**Background**

Firms that inspect dams, water tunnels, harbours and offshore structures need a tethered underwater vehicle (an inspection-class ROV). It must look at a wall, a roof or the underside of a structure squarely, and work from a small boat or a tunnel mouth. Its pilots steer by picture and sonar, often in murky water and close to obstacles.

**Goals**

- Work at 500 m depth, in fresh and sea water.
- Move along and turn about all three axes, and hold any attitude.
- Push ahead with at least 200 N on the full tether.
- Give a zoomed view, a wide view and a sonar picture.
- Light the scene from both sides, with at least 1.0 m between left and right sources, so that drifting particles do not glare. A knock on a light must not break the vehicle.
- Carry 12 kg of tools, weighed in air, with 24 V power and serial data, and stay close to neutral with them.
- Let the electronics be inspected without disturbing a sealed cable entry.

**Constraints**

- Surface supply: 300 V DC, 3.3 kW, 11 A at most, floating, with an insulation monitor.
- Tether: 500 m long and 13 mm thick, with four 1.2 mm² power cores, an earth core and a fibre. It pulls with up to 150 kg, from level to straight up and 45° to either side, and breaks at about 700 kg. Loaded, it may not bend tighter than 300 mm radius.
- Ready to dive, with lights in working position and slack tether stowed: within 1.1 m long, 1.6 m wide and 0.8 m high, and under 100 kg in air.
- Ten vehicles a year. This is a premium product: reliability comes before cost.
- The maker is a small subsea builder with its own assembly and test tank, and suppliers for casting, moulding, machining, printing, sheet, tube, welding, coatings and circuit boards.

# The design

**1. What 500 m of water and tether leave over**

- Pressure is 1,025 × 9.81 × 500 = 5.0 MPa.
- Two cores each way have 2 × 500 × 0.0175 / 2.4 = 7.3 Ω. At 11 A they lose 80 V, so 220 V and 2.4 kW arrive.
- The tether pulls with 150 × 9.81 = 1,470 N.

**2. Eight fixed thrusters**

Four level thrusters and two upright ones control only five motions. Swivelling thrusters would add moving seals. I fix eight: four low ones 32° from the keel line, and four high ones leaning 45°.

The lean also shortens the mounts. An upright thruster in the same port of the float would hang 187 mm from the corner post's axis. Leaned, its saddle's middle is 86 mm away, so a short welded bracket reaches it.

I estimate 170 N from each thruster at 4,200 rpm:

- Ahead: 4 × 170 × cos 32° = 577 N for 3.0 kW. With 2.2 kW left on the full tether, this falls to about 577 × (2.2/3.0)^⅔ = 470 N. If the 220 V also limits the motors' speed, at least 577 × (220/300)² = 310 N remains.
- Roll, from the upper thrusters' vertical parts alone: 4 × 170 × 0.707 × 0.166 m = 80 N m.

Four propellers are right-handed and four left-handed. The controller shares out the supply's 11 A, because eight motors at full power would ask for 6 kW.

**3. Motors that never feel the depth**

A dry motor needs a shaft seal for 50 bar. I fill the housing with oil and let a sprung piston behind a rolling diaphragm hold it 0.2 to 0.5 bar above the sea, so a 5 bar seal serves. The piston moves 9 mm either way, which is 9 ml, and its rod shows the oil level.

- The drive is direct. The propeller takes about 1.4 N m, and seal and oil 0.1. The motor is rated at 1.5 and peaks at 2.2, so there is no continuous margin. The propeller's torque must be measured before release, and the speed capped if it is higher.
- Two 6000 bearings take the thrust, one each way.
- Seven lens-section blades work both ways, with 1 mm between tip and duct.
- Three 8 mm shoulder screws are the duct's struts.

**4. A cage that takes the tether's pull**

Two hoops of 25 × 1.5 mm stainless tube, four posts and two side rails form the cage. Two box stringers under the upper float carry the float, the bottle and a lifting loop of 16 mm rod.

I take a level pull, straight fore and aft, as the worst case. Each leg takes 735 N on 92 mm above its gusset: 735 × 92 / 402 mm³ = 168 MPa, and slightly more because the legs lean, against 205 for 316. A welded aluminium loop of this size would yield at about 110 MPa, so the cage is stainless.

The tether is potted in a cone. Its grip hangs in a shackle and turns with the pull. I allow 6° of lag, which the bend restrictor spreads over its 79 mm taper: a radius of about 750 mm.

**5. Weight and lift in one place**

Foam only on top keeps a vehicle upright. With 50 mm between the centres, 87 kg would resist rolling with 43 N m, over half of those 80 N m. So I split the foam into floats above and below, and add trim weights and hollows until the centres lie within an estimated 5 mm: 4 N m.

The foam is closed-cell PVC of 350 kg/m³, which crushes at 9 MPa. Polyethylene runners protect its underside.

An acetal rail with fourteen M6 holes takes tools. Weights and trim plates come off to make up for them. Some tools weigh more in water than these parts do, so eight blocks of the same foam, sawn to 300 × 110 × 35 mm and painted, are to come with the vehicle; they aren't in the model yet. Each lifts 1.155 × (1 − 0.35) = 0.75 kg in fresh water. They are strapped to both sides of the tool, up to four high. About 330 mm is free between the lower thrusters, which leaves 110 mm for the tool.

**6. One bottle with its sockets in the middle**

Sockets in the end caps would put wiring on every lid. I use a central hub with 17 sockets, a depth sensor and an earth stud. A plain tube and cap slide off each side, and no sealed entry is touched.

The tube is 150 mm across with a 5.5 mm wall, and 4.7 mm under its locating flat. There the hoop stress is 5 × 75 / 4.7 = 80 MPa, far below the yield of 6061-T6. Even as an endless tube of 5.5 mm wall it buckles only at 2 × 69,000 / 0.91 × (5.5/144.5)³ = 8.4 MPa.

Motor drives sit on both trays. Aluminium bridges lead their heat into the tubes. The 24 V side is isolated from the 300 V.

**7. Light from beside the picture**

Lamps on the 655 mm wide hull cannot stand 1.0 m apart. Four arms carry them out, with about 1.13 m between left and right windows. A sprung square latch locks each arm, spread or folded. Under a blow the two root clamps on a post, which a tie rod joins, slip round it, at an estimated 25 N m each, before the latch suffers.

**8. Cables**

Thruster, camera and sonar leads run from the hub. Those of the lower thrusters are tied to the cage or the camera bar on their way. Lamp leads follow the arms, with slack at both pivots. Slack tether is clipped round the bow, with a sleeve where it crosses the shackle.

**Making ten a year**

No mould or die pays at this volume.

- Cage: bent and notched tube, laser-cut ribs and tabs, TIG welded. Slotted lugs, wide holes and shims take up the scatter of welding.
- Floats: routed from bonded blocks and painted. Slanted ports are cut half from each face.
- Thruster bodies, bottle, lamp barrels and lamp heads: turned 6061, anodised. Sealed fits are cut wider to allow for the coating.
- Ducts: turned acetal. Saddles for thrusters and bottle: milled acetal.
- Propellers: sintered nylon, with edges 0.8 mm thick so that they form soundly.
- Arms, their root brackets and camera clamps: milled 6061.
- Bought: motors, bearings, seals, connectors, cameras, sonar, converter, multiplexer and fasteners.

**Assembly and service**

1. Weld the cage. Fit the upper thrusters' saddles and the arm roots.
2. Build up the lower float and bolt it to six tabs. Fit pedestals and lower thrusters.
3. Bolt on the upper float with four M8 screws. Pass the upper thrusters through it, nose first.
4. Fit the camera bar, then slide the bottle in from the stern and draw it up with two bands. It comes out the same way, once its plugs and earth strap are off.
5. Fit arms, lamps, tether and leads. Trim in the tank.

**Check against the brief**

- 500 m: the bottle's tubes met by calculation; caps, lamps and the whole vehicle to be pressure tested.
- Fresh and sea water: trim met, as the sea lifts about 87 × 0.025 = 2.2 kg more and three more weights take up 2.3 kg. How long the two zinc anodes last is to be worked out.
- All motions, any attitude: layout met; balance to be tested in the tank.
- 200 N ahead: about 470 N estimated, or at least 310 N if the voltage limits the speed; to be tested.
- Two views and sonar: all three are fitted, but the views are missed as drawn. The slack tether crosses both, about 0.2 m ahead of the cameras and under 20 mm below their axes, and must be led clear of them.
- Lights 1.0 m apart: met, 1.13 m as set and 1.02 m turned fully inward. Knocks: to be tested.
- 12 kg of tools: met in the sea for tools no denser than aluminium, which weigh 7.4 kg there, as do the parts that come off. In fresh water, where fewer weights are fitted, met by calculation only once the foam blocks are added: by itself such a tool leaves the vehicle about 2.5 kg heavy, and four blocks lift 3.0 kg. Four also make up for a steel tool in the sea, at 12 × (1 − 1.025/7.85) = 10.4 kg, 3 kg too much. Steel in fresh water is worst: 12 × (1 − 1/7.85) = 10.5 kg, against 5.1 kg for the three weights and eight trim plates that come off there, is 5.4 kg too much. Eight blocks lift 6.0 kg, and two trim plates put back take up the rest. Balance with tools and foam is to be tested in the tank.
- Tool power and data: met, with 24 V at 2 A and RS-485 at a socket under the hub.
- Access to electronics: met; the outer plugs are pulled to take the bottle out, but the sealed entries into it stay shut.
- 300 V, 3.3 kW, 11 A: met by the current cap.
- Tether pull: met by the loop for a level pull, with little in hand; other directions, stringers and grip to be tested. Bend radius: met by calculation.
- Size: met, about 0.96 × 1.38 × 0.72 m.
- Mass: met. I estimate 87 kg with deep-water foam, cables and oil.
- Ten a year: met. Cost: not costed.

Trade-offs I accept:

- The loop, and perhaps the grip's neck, bends before the tether breaks. The vehicle is also hoisted by them, and lifting gear should bear four times its load. They do: at most 99 kg with tools, or 971 N, hang straight down. A leg then bends with no more than 486 × 59 / 402 = 71 MPa, where 316 breaks at 515, and the neck, pulled 18 mm off its axis, takes 971 × 18 / 350 + 971 / 100 = 60 MPa, where 6061-T6 breaks at 310.
- The vehicle barely rises by itself in fresh water.
- The lower thrusters stand on foam alone. Full thrust pulls about 230 N on an insert: 230 / (π × 10 × 40) = 0.18 MPa of shear, where such foam bears about 4.
- Lamp windows sit between two hard seats, and the LEDs run close to their heat limit in air. The windows' seating isn't settled yet: the bezel needs a soft gasket under its lip, or the clamped acrylic's stress must be worked out. Hands touch the lamps on deck, so each LED board needs a heat sensor, not yet in the model, by which its regulator dims the LEDs before the barrel can burn, at a setting to be found by test.
- Unloaded tether bends to about 60 mm radius at the bow. Whether its fibre and cores bear that is still to be asked of the buyer; if not, the slack needs wider bends.
- With a drag coefficient of 1, 3 knots take ½ × 1,025 × 0.44 m² × 1.54² = 535 N, more than the full tether leaves, so I promise no such speed.

design.py (build123d, millimetres) builds the pieces and their assembly, and ends with product, the parts list, where each made piece names the folder of its shop programs. Its other words: bodies: what moves as one, the first standing still; joins: how the copies of a body hold; joints: a tree, each at 0 in the pose drawn; flexible: thin and springy; stops: copies that meet at the end of a range; springs: their two ends; order: each copy with the way it comes from, and how far; show: about six seconds of the product at work; bends: pressed aside as the other moves; yearly: how many are made in a year; spec: the ratings, loads, sizes and flows of such a product; drives: what moves each axis; tools: tool points with their payload; balances: it walks, flies, swims or balances; harnesses: wires and cables with their ends, holds and runs, cut to length. Part 1 of 4:

FILE: design.py
"""Inspection ROV with eight vectored thrusters and four lamp arms. Bow toward -Y, port toward +X."""
import math
from collections import defaultdict

from build123d import *


sin, cos, tan = (lambda a, f=f: f(math.radians(a)) for f in (math.sin, math.cos, math.tan))
BOTH = (1, -1)
UP = (Align.CENTER, Align.CENTER, Align.MIN)
DOWN = (Align.CENTER, Align.CENTER, Align.MAX)
FLIP = Rot(180, 0, 0)

# Screws: stainless A4; in tapped holes they take medium thread locker, elsewhere a lock nut
PITCH = {3: 0.5, 4: 0.7, 5: 0.8, 6: 1, 8: 1.25}
CLEAR = {3: 3.4, 4: 4.5, 5: 5.5, 6: 6.6, 8: 9}
PILOT = {4: 3, 5: 3.6}  # for screws that cut their own thread in the foam
WASHER_T, LARGE_WASHER_T, WASHER_SEAT_D = 1.6, 2, 13
INSERTS = {"Deck insert": (6, 10, 40), "Float insert": (6, 10, 20), "Bracket insert": (4, 7, 12)}  # ribbed, bonded into the foam: thread, diameter, length
STAR_T = 0.8  # a toothed washer, drawn down

# Hard anodising grows outward by half its thickness on bore and spigot, so a sealed fit is turned that much wider than its finished play
HARD_COAT = 0.04
SEAL_PLAY, BOTTLE_PLAY, LAND_PLAY = (play + 2 * HARD_COAT for play in (0.12, 0.16, 0.22))  # small spigots; the bottle's seal land and its screws' land

# Cage
TUBE_D, TUBE_WALL = 25, 1.5
TUBE_R = TUBE_D / 2
HALF_W, BOW, VEE, HOOP_R = 315, 409, 11, 85  # centre line of a hoop: half width, tip of the vee, its angle, bend radius
LOW_Z, TOP_Z, RAIL_Z = 80, 480, 376
POST_Y = 235
COPE_BACK = 7  # a notched tube ends this far from the axis of the tube that it meets
STRINGER_FLOOD = 340  # the box stringers flood; the round tubes are welded shut, and lift 2.9 kg
STRINGER_X, STRINGER_W, STRINGER_H, STRINGER_WALL, STRINGER_R = 92, 30, 20, 2, 3
STRINGER_END = BOW - STRINGER_X * tan(VEE)
STRINGER_RISE = TUBE_R - STRINGER_H / 2  # its top is flush with the hoop
BOSS_D = 16  # tapped bosses through the stringers, so that no screw squeezes the hollow section
CLAMP_Y = 240  # where the bottle hangs
LOOP_D, LOOP_R, LOOP_Y, LOOP_Z, LOOP_LEAN, LOOP_FOOT = 16, 28, -20, 662, 24, 502
GUSSET_FOOT, GUSSET_TIP, GUSSET_L = 120, 16, 85  # take the tether's pull fore and aft
TAB_T, TAB_W, TAB_Y, TAB_TOP, TAB_HOLE_Z, TAB_HOLE_D = 3, 30, (-255, 0, 255), 68.3, 40, 11  # wide holes and none to two shims take up the welded cage's scatter
LUG_T = 4
BRACKET_TOP, RIB_T, RIB_FROM, RIB_DROP = 22, 3, -16, 22  # an upper thruster's bracket and its two ribs, from the saddle's middle

RUNNER_T, RUNNER_W, RUNNER_H, RUNNER_X = 8, 25, 50, 275
RUNNER_END, KEEL_START, KEEL_END, RUNNER_TIP_Z = 335, 110, 408, (22, 39)
RUNNER_SCREWS, KEEL_SCREWS = (-240, 0, 240), (140, 330)
FLOAT_OUT = 3  # beyond the hoop's centre line
FLOAT_X = HALF_W + FLOAT_OUT
DECK_Z, BILGE_R = LOW_Z - TUBE_R, 6
RAMP_X, RAMP_W, RAMP_Y, RAMP_ANGLE, RAMP_R = 132, 192, 250, 9, 10
PAYLOAD_X = 67
# The deck's wells on each side of a keel rib: middle, width, length, depth. The first takes the payload weights
BAYS = [(s * x, *rest) for s in BOTH for x, *rest in ((PAYLOAD_X, -100, 76, 190, 30), (195, 5, 116, 250, 30), (141, 25, 224, 80, 44), (85, 135, 112, 300, 44))]
BAY_R, DRAIN_D = 15, 8
SPARE_INSERTS = [(s * x, y) for s in BOTH for x, y in ((38, -300), (140, 330))]
WEIGHT_L, WEIGHT_W, WEIGHT_T, WEIGHT_STUDS, STUD_IN = 160, 70, 10, 55, 18
UNDER_Z, ROOF_Z, ROOF_R, UNDER_R = TOP_Z + TUBE_R, 585, 12, 5
# Room for the bottle and its fore saddle, and high vaults aft that balance the arms: middle, width, length, and the height that it reaches
VAULTS = [(0, 0, 126, 712, 510), (0, 0, 84, 712, 523), (0, -CLAMP_Y, 140, 44, 529), (0, 110, 120, 200, 540), (0, 275, 160, 210, 566)]
SIDE_VAULTS = [(s * x, *rest, 560) for s in BOTH for x, *rest in ((165, 25, 70, 70), (265, 105, 40, 56), (140, 322, 56, 56))]
VAULTS += SIDE_VAULTS
VAULT_R, VAULT_VENT_D = 11, 3
PORT_X, PORT_Y, PORT_D = 146, 156, 134  # where the slanted ducts come through the top
WELL_Y, WELL_D = (-325, 205), 68
COVER_D, COVER_T, COVER_PCD = 108, 5, 92
BOLT_Y, BOLT_SEAT_D, BOLT_SEAT_Z, SLEEVE_D = 275, 26, 573, 14
LOOP_SLOTS, LOOP_SLOT_R = ((226, 132, 520), (200, 104, 548), (174, 62, 574), (140, 22, ROOF_Z)), 8.5  # length, width, and the height that it reaches
TRIM_L, TRIM_H, TRIM_T, TRIM_R, TRIM_DRAIN = 186, 46, 6, 5, 20
TRIM_UPPER, TRIM_LOWER = (45, 531), (24, 38)  # inner end and height of the middle
TRIM_SCREW, TRIM_HOLES = 14, (62, 92, 122, 152)
CLIP_L, CLIP_T, CLIP_RIB, CLIP_HOLES = 40, 3, 8, (13, 15)
BLOCK_H, BLOCK_IN, BLOCK_OUT, BLOCK_FRONT, BLOCK_BACK, BLOCK_BOLT, BLOCK_R = 50, 56, 273, -335, -200, (188, -280), 6
SHOE_W, SHOE_L, SHOE_H, SHOE_Y, SHOE_BOLTS, SHOE_SEAT = 44, 400, 34, -85, (180, 11), 10  # a rail for the optional gripper
TOOL_PITCH, TOOL_GAUGE, TOOL_PAIRS, TOOL_Y = 50, 28, 7, 40  # pairs of M6 holes for the tool's clamps, and where the heaviest tool's weight lies
# Stacks of weights as trimmed for fresh water: piece, place, number, studs. They come off for a tool
STACKS = [("Stern weight", Pos(0, 340, DECK_Z), 2, "Weight stud"), *[("Payload weight", Pos(s * PAYLOAD_X, -110, DECK_Z - BAYS[0][-1]) * Rot(0, 0, 90), n, "Payload stud") for s, n in zip(BOTH, (0, 1))]]
STUD_L = {"Weight stud": 70, "Payload stud": 60}

# Thruster, about 170 N at 4,200 rpm: Z runs from the duct's mouth to the nose
BODY_R = 28
DUCT_L, DUCT_R, THROAT_R = 58, 63, 55.5
STRUTS, STRUT_Z, STRUT_FOOT, STRUT_L, STRUT_D, STRUT_THREAD = 3, 48, 27.5, 30, 8, 11  # shoulder screws ISO 7379, tapped 2 deeper than their thread
BLADES, BLADE_PITCH, TIP_R, HUB_R, HUB_FROM, HUB_TO = 7, 72, 54.5, 20, 9.5, 33
PIN_Z, PIN_D, PIN_L, PROPELLER_BORE_R = 31, 3, 20, 4.6
TAIL_Z, HOUSING_FROM, HOUSING_TO, NOSE_TO, SPIGOT_L = 35, 70, 232, 262, 20
FRONT_BEARING_Z, REAR_BEARING_Z, BEARING_R, BEARING_W = 82, 171, 13, 8  # bearings 6000, each taking the thrust one way
STATOR_R, STACK_FROM, STACK_TO, END_TURN, ROTOR_R = 24, 99, 161, 6, 13.5
CARRIER_R, CARRIER_T, LEAD_R, END_FLOAT = 23, 12, 17, 0.2
LEAD_ROOM_R, NOSE_BORE_R, CYLINDER_R, SPRING_SEAT_Z, TELLTALE_TO = 19.5, 22, 19, 257, 279
PISTON_R, PISTON_Z, PISTON_L, PISTON_TRAVEL, DIAPHRAGM_T = 16.5, 220, 12, 9, 0.5  # 9 ml of oil either way
BEAD_R, BEAD_W, BEAD_H, BEAD_GAP, NOSE_LIP_R = 20.9, 1.4, 2, 1.6, 19.8  # the diaphragm's bead is squeezed by a fifth and fills 80% of its gland
LEDGE_Z = HOUSING_TO - SPIGOT_L - BEAD_GAP
OIL_PLUG_D, OIL_PLUG_SINK = 10, 1
E_CLIP_Z, E_CLIP_T = NOSE_TO + PISTON_TRAVEL, 0.7
NOSE_VENTS, NOSE_SCREW_R, NOSE_RECESS_D, NOSE_SCREW_Z = (8, 3), 24.8, 7.5, 246  # radius and diameter of the water ports; the three screws
COLLAR_R, COLLAR_BORE_R, COLLAR_TO, SIGHT_W, SIGHT_Z = 13, 10.5, 280, 12, 270  # the collar that guards the piston's rod, and its sight slot
BOOT_Z, BOOT_SEAT, BOOT_L = 203, 26, 62
SADDLE_Z, SADDLE_L, SADDLE_W, SADDLE_H, SADDLE_FOOT, SADDLE_BOLTS, SADDLE_SEAT = 146, 90, 30, 47, 44, 12, 36
WING_T, BAND_AT, BAND_W, BAND_T = 6, 34, 12, 0.7
LOWER_Z, TOE, FORE_FOOT, AFT_FOOT = 195, 32, (195, -212), (205, 205)
FORE_BOOT, AFT_BOOT = 65, 20  # the boots' angles from straight down
FOOT_D, FOOT_T, FOOT_PCD = 68, 6, 55
PEDESTAL_H = LOWER_Z - SADDLE_H - DECK_Z
LEAN, SINK = 45, 20  # upper thrusters: angle from upright, and the mouth's depth along the axis

# Electronics bottle: Z along its axis, Y up
BOTTLE_Z, BOTTLE_R, BOTTLE_WALL, BOTTLE_SEAL_R = 445, 75, 5.5, 70
HUB_HALF, HUB_BORE_R, BOTTLE_SPIGOT, BOTTLE_TUBE_L, CAP_T, CAP_RECESS_R = 75, 58.5, 30, 255, 14, 62.5
BOTTLE_GROOVES, BOTTLE_SCREW_AT, BOTTLE_SCREWS = (18, 24.5), 7, (45, 135, 225, 315)
SOCKET_ROWS, SOCKET_Y, SOCKET_SEAT, SOCKET_THREAD = (0, -45, 180, 225), (-48, -16, 16, 48), 72.5, 16
SOCKET_H, PLUG_L, TOOL_PORT, DEPTH_PORT = 20, 45, (-90, -32), (90, 0)
CLAMP_T, CLAMP_EAR, CLAMP_HOLE, CLAMP_STUD, CLAMP_NUT = 25, 16, 9.5, 75, (20, 11)
KEY_DEPTH, KEY_L = 0.8, CLAMP_T + 2  # a flat across each tube's crown sets the bottle's place and roll in its saddles
PRY_W, PRY_DEPTH, PRY_R = 14, 3, 2.5  # slots at both ends of each tube, for levering the seals apart
CLAMP_RISE = TOP_Z + TUBE_R - STRINGER_H - BOTTLE_Z
ANODE_Y, ANODE_H = 170, 15
BOND_Y, EARTH_PORT = 115, (-90, 0)  # the earth strap's ends, on the cage and under the hub
EARTH_D, EARTH_LAND, EARTH_THREAD, EARTH_L, EARTH_HEAD, EARTH_FLATS = 16, 6, 12, 19, 14, 19  # the earth stud's seal bore and land, thread, length and hexagon
EARTH_FLANGE = (11.5, 3)
HUB_RECESS_R, HUB_RECESS = 62.5, (SOCKET_THREAD / 2 + 2, 70)  # the hub's bore is relieved between its spigots and a middle rib that walls the depth sensor's thread
VENT_OFF = 36  # the vent plug's height above the cap's middle
# Trays: Y runs outward from the hub's end, Z up from the bottle's axis
TRAY_T, TRAY_W, TRAY_L, TRAY_NOTCH, EAR_W, EAR_H, EAR_HOLE = 3, 132, 218, 20, 10, 19, (61, 14)
BOARD_T, BOARD_W, BOARD_FROM, SPACER_H = 1.6, 100, 25, 6
DRIVE_L, CONTROL_L, POWER_L = 165, 90, 90
DRIVE_HOLES = [(s * 45, y) for s in BOTH for y in (24, 160)]
CONTROL_HOLES = [(s * 45, y) for s in BOTH for y in (32, 84)]
POWER_HOLES = CONTROL_HOLES
MOTOR_LANES, LAMP_LANES, SENSOR_LANES, SUPPLY_LANE, ZOOM_LANE = (-40, -20, 20, 40), (-44.5, -36, 36, 44.5), (-26, -14.5, -2.5), 10.4, 24.7  # sockets along the edge toward the hub
TETHER_LANE, FEED_LANES, OUTLET_LANE, CONVERTER_LANES = -34, (-13, 9), 36, (4, 30)
PEG_D, PEG_AT, MINI_FIT_PEG_AT, PEG_IN = 3, 4.6, 6.6, 2.14  # Molex Micro-Fit 3.0 and Mini-Fit Jr. right-angle headers
NANO_FIT_PITCH, NANO_FIT_PEG_D, NANO_FIT_PEG_AT = 2.5, 1.7, 3.2  # Molex Nano-Fit right-angle header
UNIT_HOLES = [(s * 35, 172) for s in BOTH]  # converter or multiplexer
LUG_RING_T = 0.8
UNIT_FROM, MUX_TO, CONVERTER_TO = 155, 193, 213
COMPASS_Y, COMPASS_H = 207, 10  # in the fore cap, 120 mm from the nearest motor current
COMPASS_HOLES = [(s * 18, COMPASS_Y) for s in BOTH]
BRIDGE_Y, BRIDGE_T, BRIDGE_BOLT, CHIP_H, ARCH_FOOT, RISER_W, RISER_H = 85, 20, 60.5, 2.3, 6, 25, 5
PAD_T, WALL_PAD_T, WALL_PAD_ARC, WALL_PADS = 1.8, 1.2, 68, (-44, 44, 180)  # the pads are 2.5 and 1.5 thick, and drawn squeezed
BRIDGE_R = BOTTLE_R - BOTTLE_WALL - WALL_PAD_T
PROBE = (8, 16, 4)  # a leak probe, in the drain under each heat bridge
BRIDGE_GAP = SPACER_H + BOARD_T + CHIP_H + PAD_T

# Cameras, sonar, tether
BAR_Y, BAR_W, BAR_T, BAR_Z, BAR_DROP, BAR_LIP, BAR_LIP_L = -270, 40, 3, 322, 50, 20, 480
LUG_X = HALF_W - TUBE_R - LUG_T
BAR_HALF = LUG_X - WASHER_T  # none to two shims at each end
BAR_BOLTS, BAR_BOLT_Z, BAR_SLOT = 11, 293, 12
CAMERA_X, CAMERA_R, CAMERA_BACK, CAMERA_L, CAMERA_TAIL = (-60, 68), 38, -150, 165, 40
COLLAR_H, COLLAR_BOLT = 44, 46
SONAR_AT, SONAR_R, SONAR_FLANGE, SONAR_DROP = (254, 20), 28, (33, 5), 80
RING_D, RING_T, RING_PCD, GUARD_D, GUARD_R, GUARD_H = 100, 3, 86, 5, 39, 74
TETHER_D, EYE_T, SHACKLE_D, SHACKLE_EYE_T = 13, 10, 10, 10.4
SHACKLE_X, SHACKLE_Y = 1.5 * SHACKLE_D, 3.5 * SHACKLE_D  # the radius of its bow's centre line, and from there to its bolt
DROOP, TETHER_RISE, TETHER_SWING = 15, 110, 45  # slack, the fitting hangs aft from the loop's crown; it follows the pull to past upright, and sideways
BAIL_D, BAIL_R, BAIL_L, BAIL_OFF = 8, 16, 70, 18  # the tether runs that far above the bail, so that its slack passes over the shackle
P_CLIP_X, P_CLIP_OFF, P_CLIP_R, P_CLIP_T = -261, 17, TETHER_D / 2 + 2.5, 1.6
GRIP_L, GRIP_SHOULDER, GRIP_R, GRIP_NECK, GRIP_BORE_R, RESTRICTOR_L = 86, 66, 18, 23, TETHER_D / 2 + 0.25, 105
GRIP_FROM, GRIP_THREAD_R, GRIP_THREAD_TO, CONE_R, CONE_FROM, CONE_TO = 5, 15, 16, 13, 20, 61

# Lamp arms: X runs from the root along the arm
ROOT, TIE_ROD, TIE_HOLE = (100, 81), (54, 39), (27, -15)  # from the front post
BRACKET_T, BRACKET_Z = 16, (417, 239)
SPREAD, FOLD = 24.5, 120  # the arm's angle ahead of abeam, and its swing aft
RIM_R, HORN_R, ANCHOR_AT, ANCHOR_D, GUIDE_D = 33.5, 41, 147, 10, 5
LATCH_FROM, LATCH_TO, LATCH_T, LATCH_TRAVEL, LATCH_PIN_AT = 25.5, 48, 10, 9, 44  # it stands 7.5 deep in the bracket's notch
SLOT_W, ROD_SLOT_W, GUIDE_IN = LATCH_T + 0.2, 7, 10
GUIDE_L = ANCHOR_AT + ANCHOR_D / 2 - LATCH_TO + GUIDE_IN
DISCS_H = 2.3  # a pair of disc springs under each pivot's nut, 3.1 free: 1.25 kN, of which cold water takes an eighth
CAP_BOLTS, CAP_EAR, SPLIT = 22, 10, 0.5
ARM_T, ARM_W, DOWEL_AT, ELBOW_AT, PIVOT = 12, 34, 176, 198, (283, -54)
BUSH_D, BUSH_FLANGE, BUSH_FLANGE_D = 12, 1.5, 29
LAMP_OFF, LAMP_DROP, LAMP_BACK, LAMP_TOE, LAMP_SWING = 50, 40, 44, (8, -8), 45
CRADLE_LIP, CRADLE_POST, CRADLE_POST_T, STOP_D, DOWEL_D = 32.5, 30, 20, 8, 6
STOP_AT = (PIVOT[0], PIVOT[1] + (CRADLE_POST_T + STOP_D) / 2 / cos(LAMP_SWING))  # the cradle's post meets this pin either way
LAMP_R, LAMP_HEAD_R, LAMP_BORE_R, BARREL_L, BARREL_END = 35, 38, 29, (138, 92), 8
BARREL_RECESS_R = 31.5  # behind the thread
HEAD_FLANGE, HEAD_FLOOR, HEAD_FACE, WINDOW_T, BEZEL_TO = 8, 14, 22, 12, 40
LED_BOARD_R, LED_SCREWS, LED_PAD_T, WINDOW_SEAL_R, GLAND_L = 23, 18.5, 0.5, 27.4, 36
BOOM_FLOAT, BOOM_FLOAT_OFF, BOOM_FLOAT_R, BOOM_FLOAT_EDGE = (60, 74), (-6, -5), 12, 10
BOOM_FLOAT_H = BRACKET_Z[0] - BRACKET_Z[1] - BRACKET_T


def outline(points, plane=Plane.XY):
    """A closed sketch through (x, y) or (x, y, corner radius)."""
    with BuildSketch(plane) as sketch:
        with BuildLine():
            Polyline(*[p[:2] for p in points], close=True)
        make_face()
        for p in points:
            if len(p) > 2:
                fillet(sketch.vertices().sort_by_distance((*p[:2], 0))[0], p[2])
    return sketch.sketch


def section(*points):
    """Half of a turned piece, in (radius, z)."""
    return outline(points, Plane.XZ)


def frame(origin, z=(0, 0, 1), x=None):
    return Plane(origin=tuple(origin), x_dir=x and tuple(x), z_dir=tuple(z)).location


def point(place, x=0, y=0, z=0):
    return (place * Pos(x, y, z)).position


def way(place, x=0, y=0, z=0):
    return point(place, x, y, z) - place.position


def polar(radius, angle):
    return radius * cos(angle), radius * sin(angle)


def hole(at, along, d, depth, **more):
    return dict(at=list(at), along=list(along), d=d, depth=depth, **more)


def tapped(at, along, size, depth, pitch=None):
    pitch = pitch or PITCH[size]
    return hole(at, along, round(size - pitch, 1), depth + 2 * pitch, tap=size, tap_depth=depth, pitch=pitch)


def radial(angle, radius, z):
    """Mouth and direction of a hole toward the Z axis."""
    return (*polar(radius, angle), z), (*polar(-1, angle), 0)


def drill(holes):
    """Cuts a list of holes into the piece that is being built."""
    cutters = []
    for h in holes:
        r, depth = h.get("ream", h["d"]) / 2, h["depth"]
        side = [(r, 0)]
        if "tap" in h:
            side = [(h["tap"] / 2, 0), (h["tap"] / 2, h["tap_depth"]), (r, h["tap_depth"])]
        if "countersink" in h:
            side = [(h["countersink"] / 2, 0), (r, h["countersink"] / 2 - r)]
        tip = r * tan(90 - h.get("angle", 118) / 2)
        cutter = Solid.revolve(section((0, -0.2), (side[0][0], -0.2), *side[1 - ("countersink" in h):], (r, depth), (0, depth + tip)).face(), 360, Axis.Z)
        cutters.append(cutter.moved(frame(h["at"], h["along"])))
    add(cutters, mode=Mode.SUBTRACT)


def plan(out=0):
    """Corners of the hull's plan, `out` beyond the hoop's centre line, from the bow round by port."""
    x, tip, r = HALF_W + out, BOW + out / cos(VEE), HOOP_R + out
    y = tip - x * tan(VEE)
    return [(0, -tip, r), (x, -y, r), (x, y, r), (0, tip, r), (-x, y, r), (-x, -y, r)]


SEAL_AT, THREAD_FROM, THREAD_TO = 4, 10, 17  # from a spigot's shoulder


def spigot(r, z, s):
    """From a shoulder at z toward s: a land with a groove for a 2 mm O-ring, and behind it, in the dry, a thread of 1 mm pitch that clears a bore of radius r."""
    land = 1.5 - SEAL_PLAY / 2
    side = [(land, 0), (land, SEAL_AT - 1.4), (0, SEAL_AT - 1.4), (0, SEAL_AT + 1.4), (land, SEAL_AT + 1.4), (land, THREAD_FROM - 2), (0.2, THREAD_FROM - 2), (0.2, THREAD_FROM + 0.5),
            (1, THREAD_FROM + 0.5), (1, THREAD_TO - 0.6), (0.4, THREAD_TO), (-0.05, THREAD_TO), (-0.05, SPIGOT_L - 0.5), (-0.55, SPIGOT_L)]
    return [(r + a, z + s * b) for a, b in side]


def socket(r, z, s):
    """The bore for that spigot, from its mouth: lead-in, seal bore, thread, relief."""
    side = [(2.1, 0), (1.5, 1.5), (1.5, THREAD_FROM), (1, THREAD_FROM + 0.4), (1, THREAD_TO), (1.2, THREAD_TO), (1.2, THREAD_TO + 2.5), (0.5, THREAD_TO + 2.5), (0, SPIGOT_L + 0.5)]
    return [(r + a, z + s * b) for a, b in side]


def upper_axis(sx, sy):
    """An upper thruster's mouth, and the way to its nose."""
    along = Vector(sx * sin(LEAN) * sin(45), sy * sin(LEAN) * cos(45), -cos(LEAN))
    return Vector(sx * PORT_X, sy * PORT_Y, ROOF_Z) + along * SINK, along


def foot_place(sx, sy):
    """A pedestal on the deck, its X toward the thruster's nose."""
    x, y = AFT_FOOT if sy > 0 else FORE_FOOT
    return frame((sx * x, y, DECK_Z), x=(sx * sy * sin(TOE), -cos(TOE), 0))


CORNERS = [(sx, sy) for sy in (-1, 1) for sx in BOTH]
FOOT_BOLTS = [polar(FOOT_PCD / 2, a) for a in range(30, 360, 60)]


P_CLIPS = [Pos(P_CLIP_X, BAR_Y, BAR_Z), Pos(220, -338, UNDER_Z) * Rot(0, 0, -70), Pos(0, WELL_Y[0], ROOF_Z + COVER_T) * Rot(0, 0, 188) * FLIP]  # hold the tether's slack


def trim_places(row):
    """The inner end of each trim plate on a float's sides, Z outward."""
    return [frame((sx * FLOAT_X, sy * row[0], row[1]), (sx, 0, 0), (0, sy, 0)) for sx, sy in CORNERS]


def trim_inserts(row):
    spots = [("Float insert", (TRIM_SCREW, 0, -TRIM_T)), *[("Bracket insert", (TRIM_L + CLIP_HOLES[0], s * CLIP_HOLES[1], 0)) for s in BOTH]]
    return [(piece, at * Pos(*spot)) for at in trim_places(row) for piece, spot in spots]


def insert_holes(inserts):
    """Each insert is a piece and the place of its mouth, Z outward."""
    return [hole(at.position, way(at, z=-1), INSERTS[piece][1] + 0.2, INSERTS[piece][2], angle=180) for piece, at in inserts]


# ---------------------------------------------------------------- cage

def make_hoop_half():
    bow, corner = plan()[0][:2], plan()[1][:2]
    with BuildPart() as hoop:
        with BuildLine():
            FilletPolyline((HALF_W, 0), corner, bow, (-HALF_W, corner[1]), (-HALF_W, 0), radius=HOOP_R)
        with BuildSketch(Plane.XZ), Locations((HALF_W, 0)):
            Circle(TUBE_R)
            Circle(TUBE_R - TUBE_WALL, mode=Mode.SUBTRACT)
        sweep()
    return hoop.part


def notched_tube(span):
    """A tube along X between two upright ones that stand `span` apart."""
    with BuildPart() as tube:
        with BuildSketch(Plane.YZ):
            Circle(TUBE_R)
            Circle(TUBE_R - TUBE_WALL, mode=Mode.SUBTRACT)
        extrude(amount=span / 2 - COPE_BACK, both=True)
        with GridLocations(span, 0, 2, 1):
            Cylinder(TUBE_R, 2 * TUBE_D, mode=Mode.SUBTRACT)
    return tube.part


def make_post():
    return notched_tube(TOP_Z - LOW_Z)


def make_side_rail():
    return notched_tube(2 * POST_Y)


BOSS_Y = (-BOLT_Y, -CLAMP_Y, BOND_Y, ANODE_Y, CLAMP_Y, BOLT_Y)
STRINGER_HOLES = [hole((0, y, STRINGER_H / 2), (0, 0, -1), BOSS_D + 0.2, STRINGER_H + 1) for y in BOSS_Y]
STRINGER_HOLES += [hole((STRINGER_W / 2, s * STRINGER_FLOOD, 0), (-1, 0, 0), CLEAR[6], STRINGER_W + 1) for s in BOTH]


def make_stringer():
    with BuildPart() as stringer:
        with BuildSketch(Plane.XZ):
            RectangleRounded(STRINGER_W, STRINGER_H, STRINGER_R)
            RectangleRounded(STRINGER_W - 2 * STRINGER_WALL, STRINGER_H - 2 * STRINGER_WALL, STRINGER_R - STRINGER_WALL, mode=Mode.SUBTRACT)
        extrude(amount=STRINGER_END, both=True)
        for s in BOTH:  # mitred and notched to the hoop's vee
            with Locations(Pos(0, s * STRINGER_END, -STRINGER_RISE) * Rot(0, 0, -s * VEE)):
                Box(2 * STRINGER_W, 2 * COPE_BACK, 2 * STRINGER_H, mode=Mode.SUBTRACT)
                Cylinder(TUBE_R, 2 * STRINGER_W, rotation=(0, 90, 0), mode=Mode.SUBTRACT)
        drill(STRINGER_HOLES)
    return stringer.part


BOSS_HOLES = [tapped((0, 0, STRINGER_H), (0, 0, -1), 8, STRINGER_H + 3)]


def make_stringer_boss():
    with BuildPart() as boss:
        Cylinder(BOSS_D / 2, STRINGER_H, align=UP)
        drill(BOSS_HOLES)
    return boss.part


LOOP_TIP = LOOP_Z + LOOP_R * (1 / sin(LOOP_LEAN) - 1)


def loop_x(z, out=0):
    """Half the lifting loop's width at that height, `out` beyond its leg's axis."""
    return (LOOP_TIP - z) * tan(LOOP_LEAN) + out / cos(LOOP_LEAN)


LOOP_PATH = [(loop_x(LOOP_FOOT), LOOP_FOOT), (0, LOOP_TIP), (-loop_x(LOOP_FOOT), LOOP_FOOT)]


def make_lifting_loop():
    with BuildPart() as loop:
        with BuildLine():
            FilletPolyline(*LOOP_PATH, radius=LOOP_R)
        with BuildSketch(Plane((*LOOP_PATH[0], 0), z_dir=(-sin(LOOP_LEAN), cos(LOOP_LEAN), 0))):
            Circle(LOOP_D / 2)
        sweep()
    return loop.part


def make_loop_gusset():
    half = [(GUSSET_FOOT / 2, 0), (GUSSET_FOOT / 2, 8, 4), (GUSSET_TIP / 2, GUSSET_L, 4)]
    with BuildPart() as gusset:
        extrude(outline(half + [(-p[0], *p[1:]) for p in half[::-1]]), LUG_T, dir=(0, 0, 1))
    return gusset.part


def make_thruster_bracket():
    with BuildPart() as bracket:
        extrude(outline([(-22, BRACKET_TOP, 6), (-22, -28, 6), (64, -28, 2), (64, -5, 2), (48, -5, 6), (34, BRACKET_TOP, 6)]), LUG_T, dir=(0, 0, 1))
        with Locations(*[polar(s * SADDLE_BOLTS, LEAN - 90) for s in BOTH]):
            Hole(CLEAR[6] / 2)
    return bracket.part


def rib_place(sx, sy, rise=0):
    """On the back of a thruster's bracket: X along it toward the post, Y away from it."""
    mouth, along = upper_axis(sx, sy)
    return frame(mouth + along * SADDLE_Z + Vector(sx, -sy).normalized() * (SADDLE_H + LUG_T) + Vector(0, 0, rise), (0, 0, -sx * sy), (sx, sy, 0))


RIB_POST = point(rib_place(1, 1).inverse(), HALF_W, POST_Y, TOP_Z)  # where the axes of post and hoop meet


def make_post_rib():
    """Runs the bracket's length and half round the post"""
    x, y, _ = RIB_POST
    with BuildPart() as rib:
        extrude(outline([(RIB_FROM, 0), (x - 8, 0), (x - 8, y), (x, y), (x, y + 19, 2), (x - 14, y + 19, 10), (RIB_FROM, 6, 3)]), RIB_T / 2, both=True)
        with Locations((x, y)):
            Hole(TUBE_R)
    return rib.part


def make_hoop_rib():
    """Ties the bracket's top edge to the hoop"""
    rise = BRACKET_TOP - RIB_T + RIB_POST.Z
    seam = RIB_POST.X + RIB_POST.Y - math.sqrt(TUBE_R ** 2 - rise ** 2) / cos(45)
    with BuildPart() as rib:
        extrude(outline([(RIB_FROM, 0), (28, 0), (36, seam - 36), (4, seam - 4)]), RIB_T / 2, both=True)
    return rib.part


def make_float_tab():
    with BuildPart() as tab:
        with BuildSketch():
            Circle(TAB_W / 2)
            Rectangle(TAB_W, TAB_TOP - TAB_HOLE_Z, align=(Align.CENTER, Align.MIN))
            Circle(TAB_HOLE_D / 2, mode=Mode.SUBTRACT)
        extrude(amount=TAB_T)
    return tab.part


def make_bar_lug():
    reach, half = -POST_Y - BAR_Y, 2 * BAR_BOLTS
    with BuildPart() as lug:
        with BuildSketch():
            add(outline([(-BAR_W / 2, -half, 4), (reach, -half, 2), (reach, half, 2), (-BAR_W / 2, half, 4)]))
            with GridLocations(0, 2 * BAR_BOLTS, 1, 2):
                SlotCenterToCenter(BAR_SLOT, CLEAR[6], mode=Mode.SUBTRACT)
        extrude(amount=LUG_T)
    return lug.part


# ---------------------------------------------------------------- floats

def trim_recesses(row):
    for at in trim_places(row):
        recess = [(x, y, TRIM_R + 1) for x, y in ((-1, -TRIM_H / 2 - 0.5), (TRIM_L + 1, -TRIM_H / 2 - 0.5), (TRIM_L + 1, TRIM_H / 2 + 0.5), (-1, TRIM_H / 2 + 0.5))]
        extrude(outline(recess, Plane(at)), TRIM_T, dir=way(at, z=-1), mode=Mode.SUBTRACT)


COVER_SCREWS = [polar(COVER_PCD / 2, a) for a in range(0, 360, 90)]
RING_SCREWS = [polar(RING_PCD / 2, a) for a in range(0, 360, 90)]
ROOF_PILOTS = [(x, y + well) for well in WELL_Y for x, y in COVER_SCREWS] + [(x + SONAR_AT[0], y + SONAR_AT[1]) for x, y in RING_SCREWS]
FLOAT_BOLTS = [(sx * STRINGER_X, sy * BOLT_Y) for sx, sy in CORNERS]
PILOT_DEPTH = 24
VAULT_VENTS = [hole((x, y, ROOF_Z), (0, 0, -1), VAULT_VENT_D, ROOF_Z - top + 1) for x, y, _, _, top in SIDE_VAULTS]  # let their air out at launch
UPPER_INSERTS = [("Float insert", P_CLIPS[1] * FLIP), *trim_inserts(TRIM_UPPER)]


def hollows(rooms, radius, z):
    with BuildSketch(Plane.XY.offset(z)) as sketch:
        for x, y, width, length in rooms:
            with Locations((x, y)):
                RectangleRounded(width, length, radius)
    return sketch.sketch


def make_upper_float():
    with BuildPart() as body:
        extrude(outline(plan(FLOAT_OUT), Plane.XY.offset(UNDER_Z)), ROOF_Z - UNDER_Z, dir=(0, 0, 1))
        fillet(body.edges().group_by(Axis.Z)[-1], ROOF_R)
        fillet(body.edges().group_by(Axis.Z)[0], UNDER_R)
        for *room, top in VAULTS:
            extrude(hollows([room], VAULT_R, UNDER_Z), top - UNDER_Z, mode=Mode.SUBTRACT)
        for length, width, top in LOOP_SLOTS:
            extrude(hollows([(0, LOOP_Y, length, width)], LOOP_SLOT_R, UNDER_Z), top - UNDER_Z, mode=Mode.SUBTRACT)
        with Locations(*[frame(*upper_axis(*c)) for c in CORNERS]):
            Cylinder(PORT_D / 2, 400, mode=Mode.SUBTRACT)
        with Locations(*[(0, y, ROOF_Z) for y in WELL_Y]):
            Hole(WELL_D / 2)
        with Locations((*SONAR_AT, ROOF_Z)):
            CounterBoreHole(SONAR_R + 0.5, SONAR_FLANGE[0] + 0.5, SONAR_FLANGE[1])
        with Locations(*[(*p, ROOF_Z) for p in FLOAT_BOLTS]):
            CounterBoreHole(SLEEVE_D / 2 + 0.1, BOLT_SEAT_D / 2, ROOF_Z - BOLT_SEAT_Z)
        trim_recesses(TRIM_UPPER)
        with Locations((0, 0, UNDER_Z)), GridLocations(2 * FLOAT_X, 2 * (TRIM_UPPER[0] - 1) + TRIM_DRAIN, 2, 2):  # a channel drains each recess
            Box(2 * TRIM_T, TRIM_DRAIN, TRIM_UPPER[1] - UNDER_Z, align=UP, mode=Mode.SUBTRACT)
        drill([hole((*p, ROOF_Z), (0, 0, -1), PILOT[4], PILOT_DEPTH) for p in ROOF_PILOTS] + VAULT_VENTS + insert_holes(UPPER_INSERTS))
    return body.part


def runner_holes(under, ends):
    """Countersunk holes of a runner: up through its sole, and in through its turned-up ends."""
    mouths = [((0, y, 0), (0, 0, 1)) for y in under] + [((0, y + math.copysign(RUNNER_T, y), z), (0, -math.copysign(1, y), 0)) for y in ends for z in RUNNER_TIP_Z]
    return [hole(at, along, CLEAR[5], RUNNER_T + 1, countersink=11) for at, along in mouths]


SIDE_RUNNER_HOLES = runner_holes(RUNNER_SCREWS, (-RUNNER_END, RUNNER_END))
KEEL_RUNNER_HOLES = runner_holes(KEEL_SCREWS, (KEEL_END,))
RUNNERS = [("Side runner", Pos(s * RUNNER_X, 0), SIDE_RUNNER_HOLES) for s in BOTH] + [("Keel runner", Rot(0, 0, a), KEEL_RUNNER_HOLES) for a in (0, 180)]
RUNNER_PILOTS = [hole(point(at, *h["at"]) + way(at, *h["along"]) * RUNNER_T, way(at, *h["along"]), PILOT[5], PILOT_DEPTH) for _, at, holes in RUNNERS for h in holes]
SHOE_AT = frame((0, SHOE_Y, DECK_Z), x=(0, 1, 0))
SHOE_SCREWS = [(a * SHOE_BOLTS[0], b * SHOE_BOLTS[1]) for a, b in CORNERS]
TABS = [[frame((s * FLOAT_X, y, TAB_HOLE_Z), (s, 0, 0), (0, s, 0)) for y in TAB_Y] for s in BOTH]
LOWER_INSERTS = [*[("Deck insert", foot_place(*c) * Pos(*p)) for c in CORNERS for p in FOOT_BOLTS],
                 *[("Deck insert", SHOE_AT * Pos(*p)) for p in SHOE_SCREWS],
                 *[("Deck insert", at) for side in TABS for at in side],
                 *[("Float insert", Pos(*p, DECK_Z)) for p in [(s * BLOCK_BOLT[0], BLOCK_BOLT[1]) for s in BOTH] + SPARE_INSERTS],
                 *[("Float insert", at * Pos(s * WEIGHT_STUDS, 0)) for _, at, _, _ in STACKS for s in BOTH],
                 *trim_inserts(TRIM_LOWER)]
DRAINS = [hole((x, y, DECK_Z - depth), (0, 0, -1), DRAIN_D, DECK_Z - depth - RUNNER_T + 0.5, angle=180) for x, y, _, _, depth in BAYS if depth == BAYS[-1][-1]]


def lower_plan():
    """The lower float's outline, with flats for the runners' turned-up ends."""
    with BuildSketch() as sketch:
        add(outline(plan(FLOAT_OUT)))
        Rectangle(4 * HALF_W, 2 * KEEL_END, mode=Mode.INTERSECT)
        with Locations(*[(sx * (RUNNER_X + 19), sy * (RUNNER_END + 50)) for sx, sy in CORNERS]):
            RectangleRounded(100, 100, 11, mode=Mode.SUBTRACT)
        edges = ((20, KEEL_END), (RUNNER_X - 31, RUNNER_END + 30), (RUNNER_X + 22, RUNNER_END))
        fillet([sketch.vertices().sort_by_distance((sx * x, sy * y, 0))[0] for x, y in edges for sx, sy in CORNERS], 8)
    return sketch.sketch


def make_lower_float():
    with BuildPart() as body:
        extrude(Pos(0, 0, RUNNER_T) * lower_plan(), DECK_Z - RUNNER_T, dir=(0, 0, 1))
        fillet(body.edges().group_by(Axis.Z)[0], BILGE_R)
        for sx, sy in CORNERS:  # the bottom rises between the runners at bow and stern
            with BuildSketch(Plane((sx * RAMP_X, sy * RAMP_Y, RUNNER_T), (-sy, 0, 0), (0, sy * cos(RAMP_ANGLE), sin(RAMP_ANGLE))).offset(-10)):
                RectangleRounded(RAMP_W, 80, RAMP_R, align=(Align.CENTER, Align.MAX))
            extrude(amount=200, mode=Mode.SUBTRACT)
        for *room, depth in BAYS:
            extrude(hollows([room], BAY_R, DECK_Z), -depth, mode=Mode.SUBTRACT)
        trim_recesses(TRIM_LOWER)
        drill(DRAINS + RUNNER_PILOTS + insert_holes(LOWER_INSERTS))
    return body.part


def runner_end(y):
    out = y + math.copysign(RUNNER_T, y)
    return [(out, 0, BILGE_R + RUNNER_T), (out, RUNNER_H, 3), (y, RUNNER_H), (y, RUNNER_T, BILGE_R - 0.5)]


def make_side_runner():
    with BuildPart() as runner:
        extrude(outline(runner_end(RUNNER_END) + runner_end(-RUNNER_END)[::-1], Plane.YZ), RUNNER_W / 2, both=True)
        drill(SIDE_RUNNER_HOLES)
    return runner.part


def make_keel_runner():
    with BuildPart() as runner:
        extrude(outline(runner_end(KEEL_END) + [(KEEL_START, RUNNER_T), (KEEL_START, 0, 6)], Plane.YZ), RUNNER_W / 2, both=True)
        drill(KEEL_RUNNER_HOLES)
    return runner.part


def make_deck_block_port():
    front = BLOCK_FRONT + (BLOCK_OUT - BLOCK_IN) * tan(VEE)
    with BuildPart() as block:
        extrude(outline([(BLOCK_IN, BLOCK_FRONT, 14), (BLOCK_OUT, front, 14), (BLOCK_OUT, BLOCK_BACK, 14), (BLOCK_IN, BLOCK_BACK, 14)]), BLOCK_H, dir=(0, 0, 1))
        fillet(block.edges().group_by(Axis.Z)[-1], BLOCK_R)
        with Locations(FORE_FOOT):
            Hole(FOOT_D / 2 + 3)  # round the pedestal's foot
        with Locations(BLOCK_BOLT):
            Hole(CLEAR[6] / 2)
    return block.part


def make_deck_block_starboard():
    with BuildPart() as block:
        add(make_deck_block_port())
        mirror(about=Plane.YZ, mode=Mode.REPLACE)
    return block.part


TOOL_HOLES = [tapped(((k - (TOOL_PAIRS - 1) / 2) * TOOL_PITCH, s * TOOL_GAUGE / 2, SHOE_H), (0, 0, -1), 6, 20) for k in range(TOOL_PAIRS) for s in BOTH]


def make_tool_shoe():
    with BuildPart() as shoe:
        with BuildSketch():
            RectangleRounded(SHOE_L, SHOE_W, 5)
        extrude(amount=SHOE_H)
        with Locations(*[(*p, SHOE_H) for p in SHOE_SCREWS]):
            CounterBoreHole(CLEAR[6] / 2, WASHER_SEAT_D / 2, SHOE_H - SHOE_SEAT)
        drill(TOOL_HOLES)
    return shoe.part


TRIM_PLATE_HOLES = [hole((TRIM_SCREW, 0, TRIM_T), (0, 0, -1), CLEAR[6], TRIM_T + 1, countersink=13.5),
                    *[tapped((TRIM_L - CLIP_HOLES[0], s * CLIP_HOLES[1], TRIM_T), (0, 0, -1), 4, TRIM_T + 2) for s in BOTH]]


def trim_blank():
    with BuildSketch() as blank:
        RectangleRounded(TRIM_L, TRIM_H, TRIM_R, align=(Align.MIN, Align.CENTER))
        with Locations(*[(x, 0) for x in TRIM_HOLES]):
            Circle(4, mode=Mode.SUBTRACT)
    return blank.sketch


def make_trim_plate():
    with BuildPart() as plate:
        extrude(trim_blank(), TRIM_T)
        drill(TRIM_PLATE_HOLES)
    return plate.part


def weight_blank():
    with BuildSketch() as blank:
        RectangleRounded(WEIGHT_L, WEIGHT_W, 10)
    return blank.sketch


WEIGHT_HOLES = [hole((s * WEIGHT_STUDS, 0, WEIGHT_T), (0, 0, -1), 7, WEIGHT_T + 1) for s in BOTH]


def make_stern_weight():
    """At the stern it balances the arms and cameras; beside the tool rail it stands in for the payload."""
    with BuildPart() as weight:
        extrude(weight_blank(), WEIGHT_T)
        drill(WEIGHT_HOLES)
    return weight.part


def make_trim_bracket():
    with BuildPart() as bracket:
        with BuildSketch():
            RectangleRounded(CLIP_L, TRIM_H, 3)
        extrude(amount=CLIP_T)
        Box(CLIP_RIB, TRIM_H, 2 * CLIP_T, align=UP)
        with GridLocations(2 * CLIP_HOLES[0], 2 * CLIP_HOLES[1], 2, 2):
            Hole(CLEAR[4] / 2)
    return bracket.part


COVER_HOLES = [hole((*p, COVER_T), (0, 0, -1), CLEAR[4], COVER_T + 1, countersink=8) for p in COVER_SCREWS]


def cover_blank():
    with BuildSketch() as blank:
        Circle(COVER_D / 2)
        Circle(4, mode=Mode.SUBTRACT)
    return blank.sketch


def make_well_cover():
    with BuildPart() as cover:
        extrude(cover_blank(), COVER_T)
        drill(COVER_HOLES)
    return cover.part


def ring(bore, outside, length):
    with BuildPart() as part:
        Cylinder(outside / 2, length, align=UP)
        Hole(bore / 2)
    return part.part


def make_float_sleeve():
    return ring(SLEEVE_D - 4, SLEEVE_D, BOLT_SEAT_Z - UNDER_Z)


# ---------------------------------------------------------------- thruster

def oil_port(angle, z, depth):
    return [hole(*radial(angle, BODY_R, z), OIL_PLUG_D + 1, OIL_PLUG_SINK, angle=180), dict(tapped(*radial(angle, BODY_R - OIL_PLUG_SINK, z), 6, 10), depth=depth)]


FILL_PORT, BLEED_PORT = (180, BOOT_Z), (0, 63.5)  # behind the diaphragm and behind the shaft seal
HOUSING_HOLES = [hole(*radial(0, BODY_R, BOOT_Z), 19, BODY_R - BOOT_SEAT, angle=180), tapped(*radial(0, BOOT_SEAT, BOOT_Z), 12, 10, pitch=1)]
HOUSING_HOLES += oil_port(*FILL_PORT, 12)
NOSE_SCREWS = [polar(NOSE_SCREW_R, a) for a in range(60, 360, 120)]
HOUSING_END_HOLES = [tapped((*p, HOUSING_TO), (0, 0, -1), 3, 7.5) for p in NOSE_SCREWS]


def housing_section():
    seat = REAR_BEARING_Z + CARRIER_T
    return section((BODY_R - 0.5, HOUSING_TO), (BODY_R, HOUSING_TO - 0.5), (BODY_R, HOUSING_FROM + 0.5), (BODY_R - 0.5, HOUSING_FROM),
                   *socket(STATOR_R, HOUSING_FROM, 1), (STATOR_R, STACK_TO), (CARRIER_R, STACK_TO), (CARRIER_R, seat), (LEAD_ROOM_R, seat),
                   (LEAD_ROOM_R, LEDGE_Z), (NOSE_BORE_R, LEDGE_Z), (NOSE_BORE_R, HOUSING_TO - 0.8), (NOSE_BORE_R + 0.3, HOUSING_TO))


def make_thruster_housing():
    with BuildPart() as housing:
        revolve(housing_section(), Axis.Z)
        drill(HOUSING_HOLES + HOUSING_END_HOLES)
    return housing.part


STRUT_ANGLES = [60 + k * 360 / STRUTS for k in range(STRUTS)]
TAIL_HOLES = [h for a in STRUT_ANGLES for h in (hole(*radial(a, BODY_R, STRUT_Z), STRUT_D + 2, BODY_R - STRUT_FOOT, angle=180), tapped(*radial(a, STRUT_FOOT, STRUT_Z), 6, STRUT_THREAD + 2))]
TAIL_HOLES += oil_port(*BLEED_PORT, 18)
TAIL_ROOM_Z = 55

def tail_section():
    end, seat = HOUSING_FROM + SPIGOT_L, FRONT_BEARING_Z
    return section((11.4, TAIL_Z), (HUB_R + 1, TAIL_Z), (BODY_R, 42, 4), (BODY_R, HOUSING_FROM - 0.5), (BODY_R - 0.5, HOUSING_FROM),
                   *spigot(STATOR_R, HOUSING_FROM, 1), (BEARING_R + 0.5, end), (BEARING_R + 0.004, end - 0.5), (BEARING_R + 0.004, seat), (11, seat), (11, TAIL_ROOM_Z),
                   (6, TAIL_ROOM_Z), (6, TAIL_Z + 7.3), (11, TAIL_Z + 7.3), (11, TAIL_Z + 1))


def make_thruster_tail():
    with BuildPart() as tail:
        revolve(tail_section(), Axis.Z)
        drill(TAIL_HOLES)
    return tail.part


def nose_section():
    r, step, lip, stop = NOSE_BORE_R - SEAL_PLAY / 2, LEDGE_Z + BEAD_GAP, LEDGE_Z + DIAPHRAGM_T, PISTON_Z + PISTON_L + PISTON_TRAVEL
    return section((3.1, NOSE_TO), (COLLAR_BORE_R, NOSE_TO), (COLLAR_BORE_R, COLLAR_TO), (COLLAR_R, COLLAR_TO, 1), (COLLAR_R, NOSE_TO - 1), (BODY_R, NOSE_TO - 6, 16),
                   (BODY_R, HOUSING_TO + 0.5), (BODY_R - 0.5, HOUSING_TO), (r, HOUSING_TO), (r, step + 0.3), (r - 0.2, step), (NOSE_LIP_R, step), (NOSE_LIP_R, lip),
                   (CYLINDER_R, lip, 0.5), (CYLINDER_R, stop), (14, stop), (14, SPRING_SEAT_Z), (3.1, SPRING_SEAT_Z))


def make_thruster_nose():
    """Three screws draw it straight down on the diaphragm's bead, which its lip keeps in the gland."""
    with BuildPart() as nose:
        revolve(nose_section(), Axis.Z)
        with Locations((0, 0, SPRING_SEAT_Z)), PolarLocations(NOSE_VENTS[0], 6):
            Cylinder(NOSE_VENTS[1] / 2, NOSE_TO - SPRING_SEAT_Z, align=UP, mode=Mode.SUBTRACT)
        with Locations(*[(*p, NOSE_TO) for p in NOSE_SCREWS]):
            CounterBoreHole(CLEAR[3] / 2, NOSE_RECESS_D / 2, NOSE_TO - NOSE_SCREW_Z)
        with Locations((0, 0, SIGHT_Z)):
            Box(2 * BODY_R, SIGHT_W, COLLAR_TO - SIGHT_Z, align=UP, mode=Mode.SUBTRACT)
    return nose.part


def carrier_section():
    return section((0, CARRIER_T), (CARRIER_R - 0.6, CARRIER_T), (CARRIER_R - 0.02, CARRIER_T - 0.6), (CARRIER_R - 0.02, 0), (BEARING_R + 0.5, 0), (BEARING_R, 0.5),
                   (BEARING_R, BEARING_W + END_FLOAT), (11, BEARING_W + END_FLOAT), (11, BEARING_W + 1), (0, BEARING_W + 1))


CARRIER_HOLES = [hole((s * LEAD_R, 0, CARRIER_T), (0, 0, -1), 5, CARRIER_T + 1) for s in BOTH]  # for the leads and the oil


def make_bearing_carrier():
    with BuildPart() as carrier:
        revolve(carrier_section(), Axis.Z)
        drill(CARRIER_HOLES)
    return carrier.part


SHAFT_THREAD = 11
SHAFT_HOLES = [hole(*radial(0, PROPELLER_BORE_R, PIN_Z), PIN_D - 0.2, 12, ream=PIN_D - 0.02)]
# Ground: the seal's hard-chromed track, which stands above the pin's hole, and both bearing seats, k5. Diameter, from, to
SHAFT_ROUNDS = [(9.98, TAIL_Z + 1, FRONT_BEARING_Z - 1), (10.004, FRONT_BEARING_Z - 1, FRONT_BEARING_Z + BEARING_W), (10.004, REAR_BEARING_Z, REAR_BEARING_Z + BEARING_W)]


def shaft_section(stock=0):
    (track, start, step), (seat, _, front), (_, _, rear) = [(d / 2 + stock, a, b) for d, a, b in SHAFT_ROUNDS]
    hub = PROPELLER_BORE_R - 0.1
    return section((0, 0), (2.3, 0), (3, 0.7), (3, SHAFT_THREAD), (2.3, SHAFT_THREAD), (2.3, 13.5), (hub - 0.5, 13.5), (hub, 14.5), (hub, start - 2), (track, start), (track, step - 1),
                   (seat, step), (seat, front), (7, front), (7, STACK_FROM - 2), (5.98, STACK_FROM - 2), (5.98, REAR_BEARING_Z),
                   (seat, REAR_BEARING_Z), (seat, rear - 0.5 - stock), (4.5, rear), (0, rear))


def make_thruster_shaft():
    with BuildPart() as shaft:
        revolve(shaft_section(), Axis.Z)
        drill(SHAFT_HOLES)
    return shaft.part


def make_compensator_piston():
    """Sea water and a spring press it and its diaphragm onto the motor's oil; its rod shows how much is left."""
    top, groove = PISTON_Z + PISTON_L, E_CLIP_Z + E_CLIP_T + 0.05
    with BuildPart() as piston:
        revolve(section((0, PISTON_Z), (PISTON_R, PISTON_Z, 1), (PISTON_R, top), (10.8, top), (10.8, top + 3), (3, top + 3), (3, E_CLIP_Z), (2.5, E_CLIP_Z), (2.5, groove), (3, groove),
                        (3, TELLTALE_TO - 0.5), (2.5, TELLTALE_TO), (0, TELLTALE_TO)), Axis.Z)
    return piston.part


def make_diaphragm():
    """Rolls between the piston's skirt and the nose's bore."""
    t, fold, inner, outer = DIAPHRAGM_T, PISTON_Z + 5.5, BEAD_R - BEAD_W / 2, BEAD_R + BEAD_W / 2
    with BuildPart() as diaphragm:
        revolve(section((0, PISTON_Z - t), (PISTON_R + t, PISTON_Z - t), (PISTON_R + t, fold - t), (CYLINDER_R - t, fold - t), (CYLINDER_R - t, LEDGE_Z),
                        (outer, LEDGE_Z), (outer, LEDGE_Z + BEAD_H, 0.6), (inner, LEDGE_Z + BEAD_H, 0.6), (inner, LEDGE_Z + t),
                        (CYLINDER_R, LEDGE_Z + t), (CYLINDER_R, fold), (PISTON_R, fold), (PISTON_R, PISTON_Z), (0, PISTON_Z)), Axis.Z)
    return diaphragm.part


def coil(spring):
    return ring(spring["outer"] - 2 * spring["wire"], spring["outer"], spring["fitted_length"])


COMPENSATOR_SPRING = dict(wire=1.8, outer=26, active_coils=4, free_length=47, fitted_length=SPRING_SEAT_Z - PISTON_Z - PISTON_L)  # 21 to 50 N: 0.2 to 0.5 bar over the sea


def make_compensator_spring():
    return coil(COMPENSATOR_SPRING)


DUCT_HOLES = [h for a in STRUT_ANGLES for h in (hole(*radial(a, DUCT_R, STRUT_Z), 13.5, DUCT_R - STRUT_FOOT - STRUT_L, angle=180), hole(*radial(a, STRUT_FOOT + STRUT_L, STRUT_Z), STRUT_D + 0.1, 6))]


def duct_section():
    return section((THROAT_R + 2.5, 0, 0.9), (DUCT_R - 2.5, 0, 0.9), (DUCT_R, 22, 120), (DUCT_R, DUCT_L, 2), (THROAT_R, DUCT_L, 5), (THROAT_R, 15, 40))


def make_duct():
    with BuildPart() as duct:
        revolve(duct_section(), Axis.Z)
        drill(DUCT_HOLES)
    return duct.part


# The blades have the same lens section both ways, as the thruster runs both ways. At bollard and 4,200 rpm they take 1.4 N m, seal and oil 0.1
BLADE_ROWS = ((12, 17, 4.4, 0), (23, 20, 3.7, 0), (34, 23, 2.8, 2), (45, 23, 2, 6), (56, 17, 1.3, 13))  # radius, chord, thickness, sweep
BLADE_EDGE = 0.8  # the thinnest wall that sintered nylon forms
PROPELLER_BORE = hole((0, 0, HUB_TO), (0, 0, -1), 2 * PROPELLER_BORE_R, 18.5)


def foil(chord, thick):
    x, y = chord / 2, BLADE_EDGE / 2
    with BuildSketch() as lens:
        with BuildLine():
            for s in BOTH:
                ThreePointArc((s * x, s * y), (0, s * thick / 2), (-s * x, s * y))
                Line((-s * x, s * y), (-s * x, -s * y))
        make_face()
    return lens.sketch


def make_propeller_right():
    middle = (HUB_FROM + HUB_TO) / 2
    with BuildPart() as blade:
        for r, chord, thick, swept in BLADE_ROWS:
            with BuildSketch(Plane.YZ.offset(r)), Locations((swept, middle)):
                add(foil(chord, thick), rotation=math.degrees(math.atan(BLADE_PITCH / (2 * math.pi * r))))
        loft()
        Cylinder(TIP_R, DUCT_L, align=UP, rotation=(0, 0, 180), mode=Mode.INTERSECT)
    with BuildPart() as propeller:
        revolve(section((3.2, HUB_FROM), (15, HUB_FROM, 3), (HUB_R, HUB_TO), (PROPELLER_BORE_R + 0.5, HUB_TO), (PROPELLER_BORE_R, HUB_TO - 0.5), (PROPELLER_BORE_R, 13), (3.2, 13)), Axis.Z)
        with PolarLocations(0, BLADES):
            add(blade.part)
        with Locations((0, 0, PIN_Z - PIN_D / 2)):
            Box(PIN_L + 1, PIN_D + 0.5, 10, align=UP, mode=Mode.SUBTRACT)
    return propeller.part


def make_propeller_left():
    with BuildPart() as propeller:
        add(make_propeller_right())
        mirror(about=Plane.XZ, mode=Mode.REPLACE)
    return propeller.part


SADDLE_LIP = 24.5


def make_thruster_saddle():
    """The thruster lies along X."""
    with BuildPart() as saddle:
        with Locations((0, 0, -SADDLE_LIP)):
            Box(SADDLE_L, SADDLE_W, BODY_R + WING_T - SADDLE_LIP, align=DOWN)
            Box(SADDLE_FOOT, SADDLE_W, SADDLE_H - SADDLE_LIP, align=DOWN)
        Cylinder(BODY_R, SADDLE_L, rotation=(0, -90, 0), mode=Mode.SUBTRACT)
        with GridLocations(2 * SADDLE_BOLTS, 0, 2, 1):
            CounterBoreHole(CLEAR[6] / 2, WASHER_SEAT_D / 2, SADDLE_SEAT)
    return saddle.part


PEDESTAL_HOLES = [tapped((s * SADDLE_BOLTS, 0, PEDESTAL_H), (0, 0, -1), 6, 16) for s in BOTH] + [
    hole((*p, FOOT_T), (0, 0, -1), CLEAR[6], FOOT_T + 0.5) for p in FOOT_BOLTS]


def make_pedestal():
    with BuildPart() as pedestal:
        Cylinder(FOOT_D / 2, FOOT_T, align=UP)
        with BuildSketch():
            RectangleRounded(SADDLE_FOOT - 2, 20, 5)
        extrude(amount=PEDESTAL_H)
        drill(PEDESTAL_HOLES)
    return pedestal.part


def make_stator():
    with BuildPart() as stator:
        revolve(section((ROTOR_R + 0.6, STACK_FROM - END_TURN, 2), (STATOR_R - 2, STACK_FROM - END_TURN, 2), (STATOR_R - 2, STACK_FROM), (STATOR_R - 0.03, STACK_FROM),
                        (STATOR_R - 0.03, STACK_TO - 0.5), (STATOR_R - 0.5, STACK_TO), (STATOR_R - 2, STACK_TO), (STATOR_R - 2, STACK_TO + END_TURN, 1), (ROTOR_R + 0.6, STACK_TO + END_TURN)), Axis.Z)
    return stator.part


def make_rotor():
    with BuildPart() as rotor:
        revolve(section((6.4, STACK_FROM - 2), (ROTOR_R, STACK_FROM - 2), (ROTOR_R, STACK_TO + 2), (6, STACK_TO + 2), (6, STACK_FROM - 1.6)), Axis.Z)
        with PolarLocations(ROTOR_R, 8, 22.5):
            Box(5, 0.6, HOUSING_TO, align=UP, mode=Mode.SUBTRACT)  # between the magnets
    return rotor.part


def bearing_ring(seat, race):
    w, edge = BEARING_W, seat + math.copysign(0.3, race - seat)
    with BuildPart() as part:
        revolve(section((edge, 0), (race, 0), (race, w / 2 - 2), (race + 1, w / 2), (race, w / 2 + 2), (race, w), (edge, w), (seat, w - 0.3), (seat, 0.3)), Axis.Z)
    return part.part


def make_shaft_seal():
    with BuildPart() as seal:
        revolve(section((10.6, 0), (11, 0.7), (11, 6.3), (10.6, 7), (9.4, 7), (9.4, 2), (7.1, 2), (7.5, 6.2), (6.6, 6.6), (4.95, 5), (6.4, 2), (6.5, 0)), Axis.Z)
    return seal.part


def penetrator(length, tip):
    """An M12 x 1 cable penetrator with its moulded boot; its face seal lies on z = 0."""
    with BuildPart() as boot:
        revolve(section((0, -6), (6, -6), (6, 0), (9, 0), (9, 2), (8, 2), (8, length * 0.45), (tip / 2, length), (0, length)), Axis.Z)
        with BuildSketch(Plane.XY.offset(2)):
            RegularPolygon(8.5, 6, major_radius=False)
        extrude(amount=6)
    return boot.part
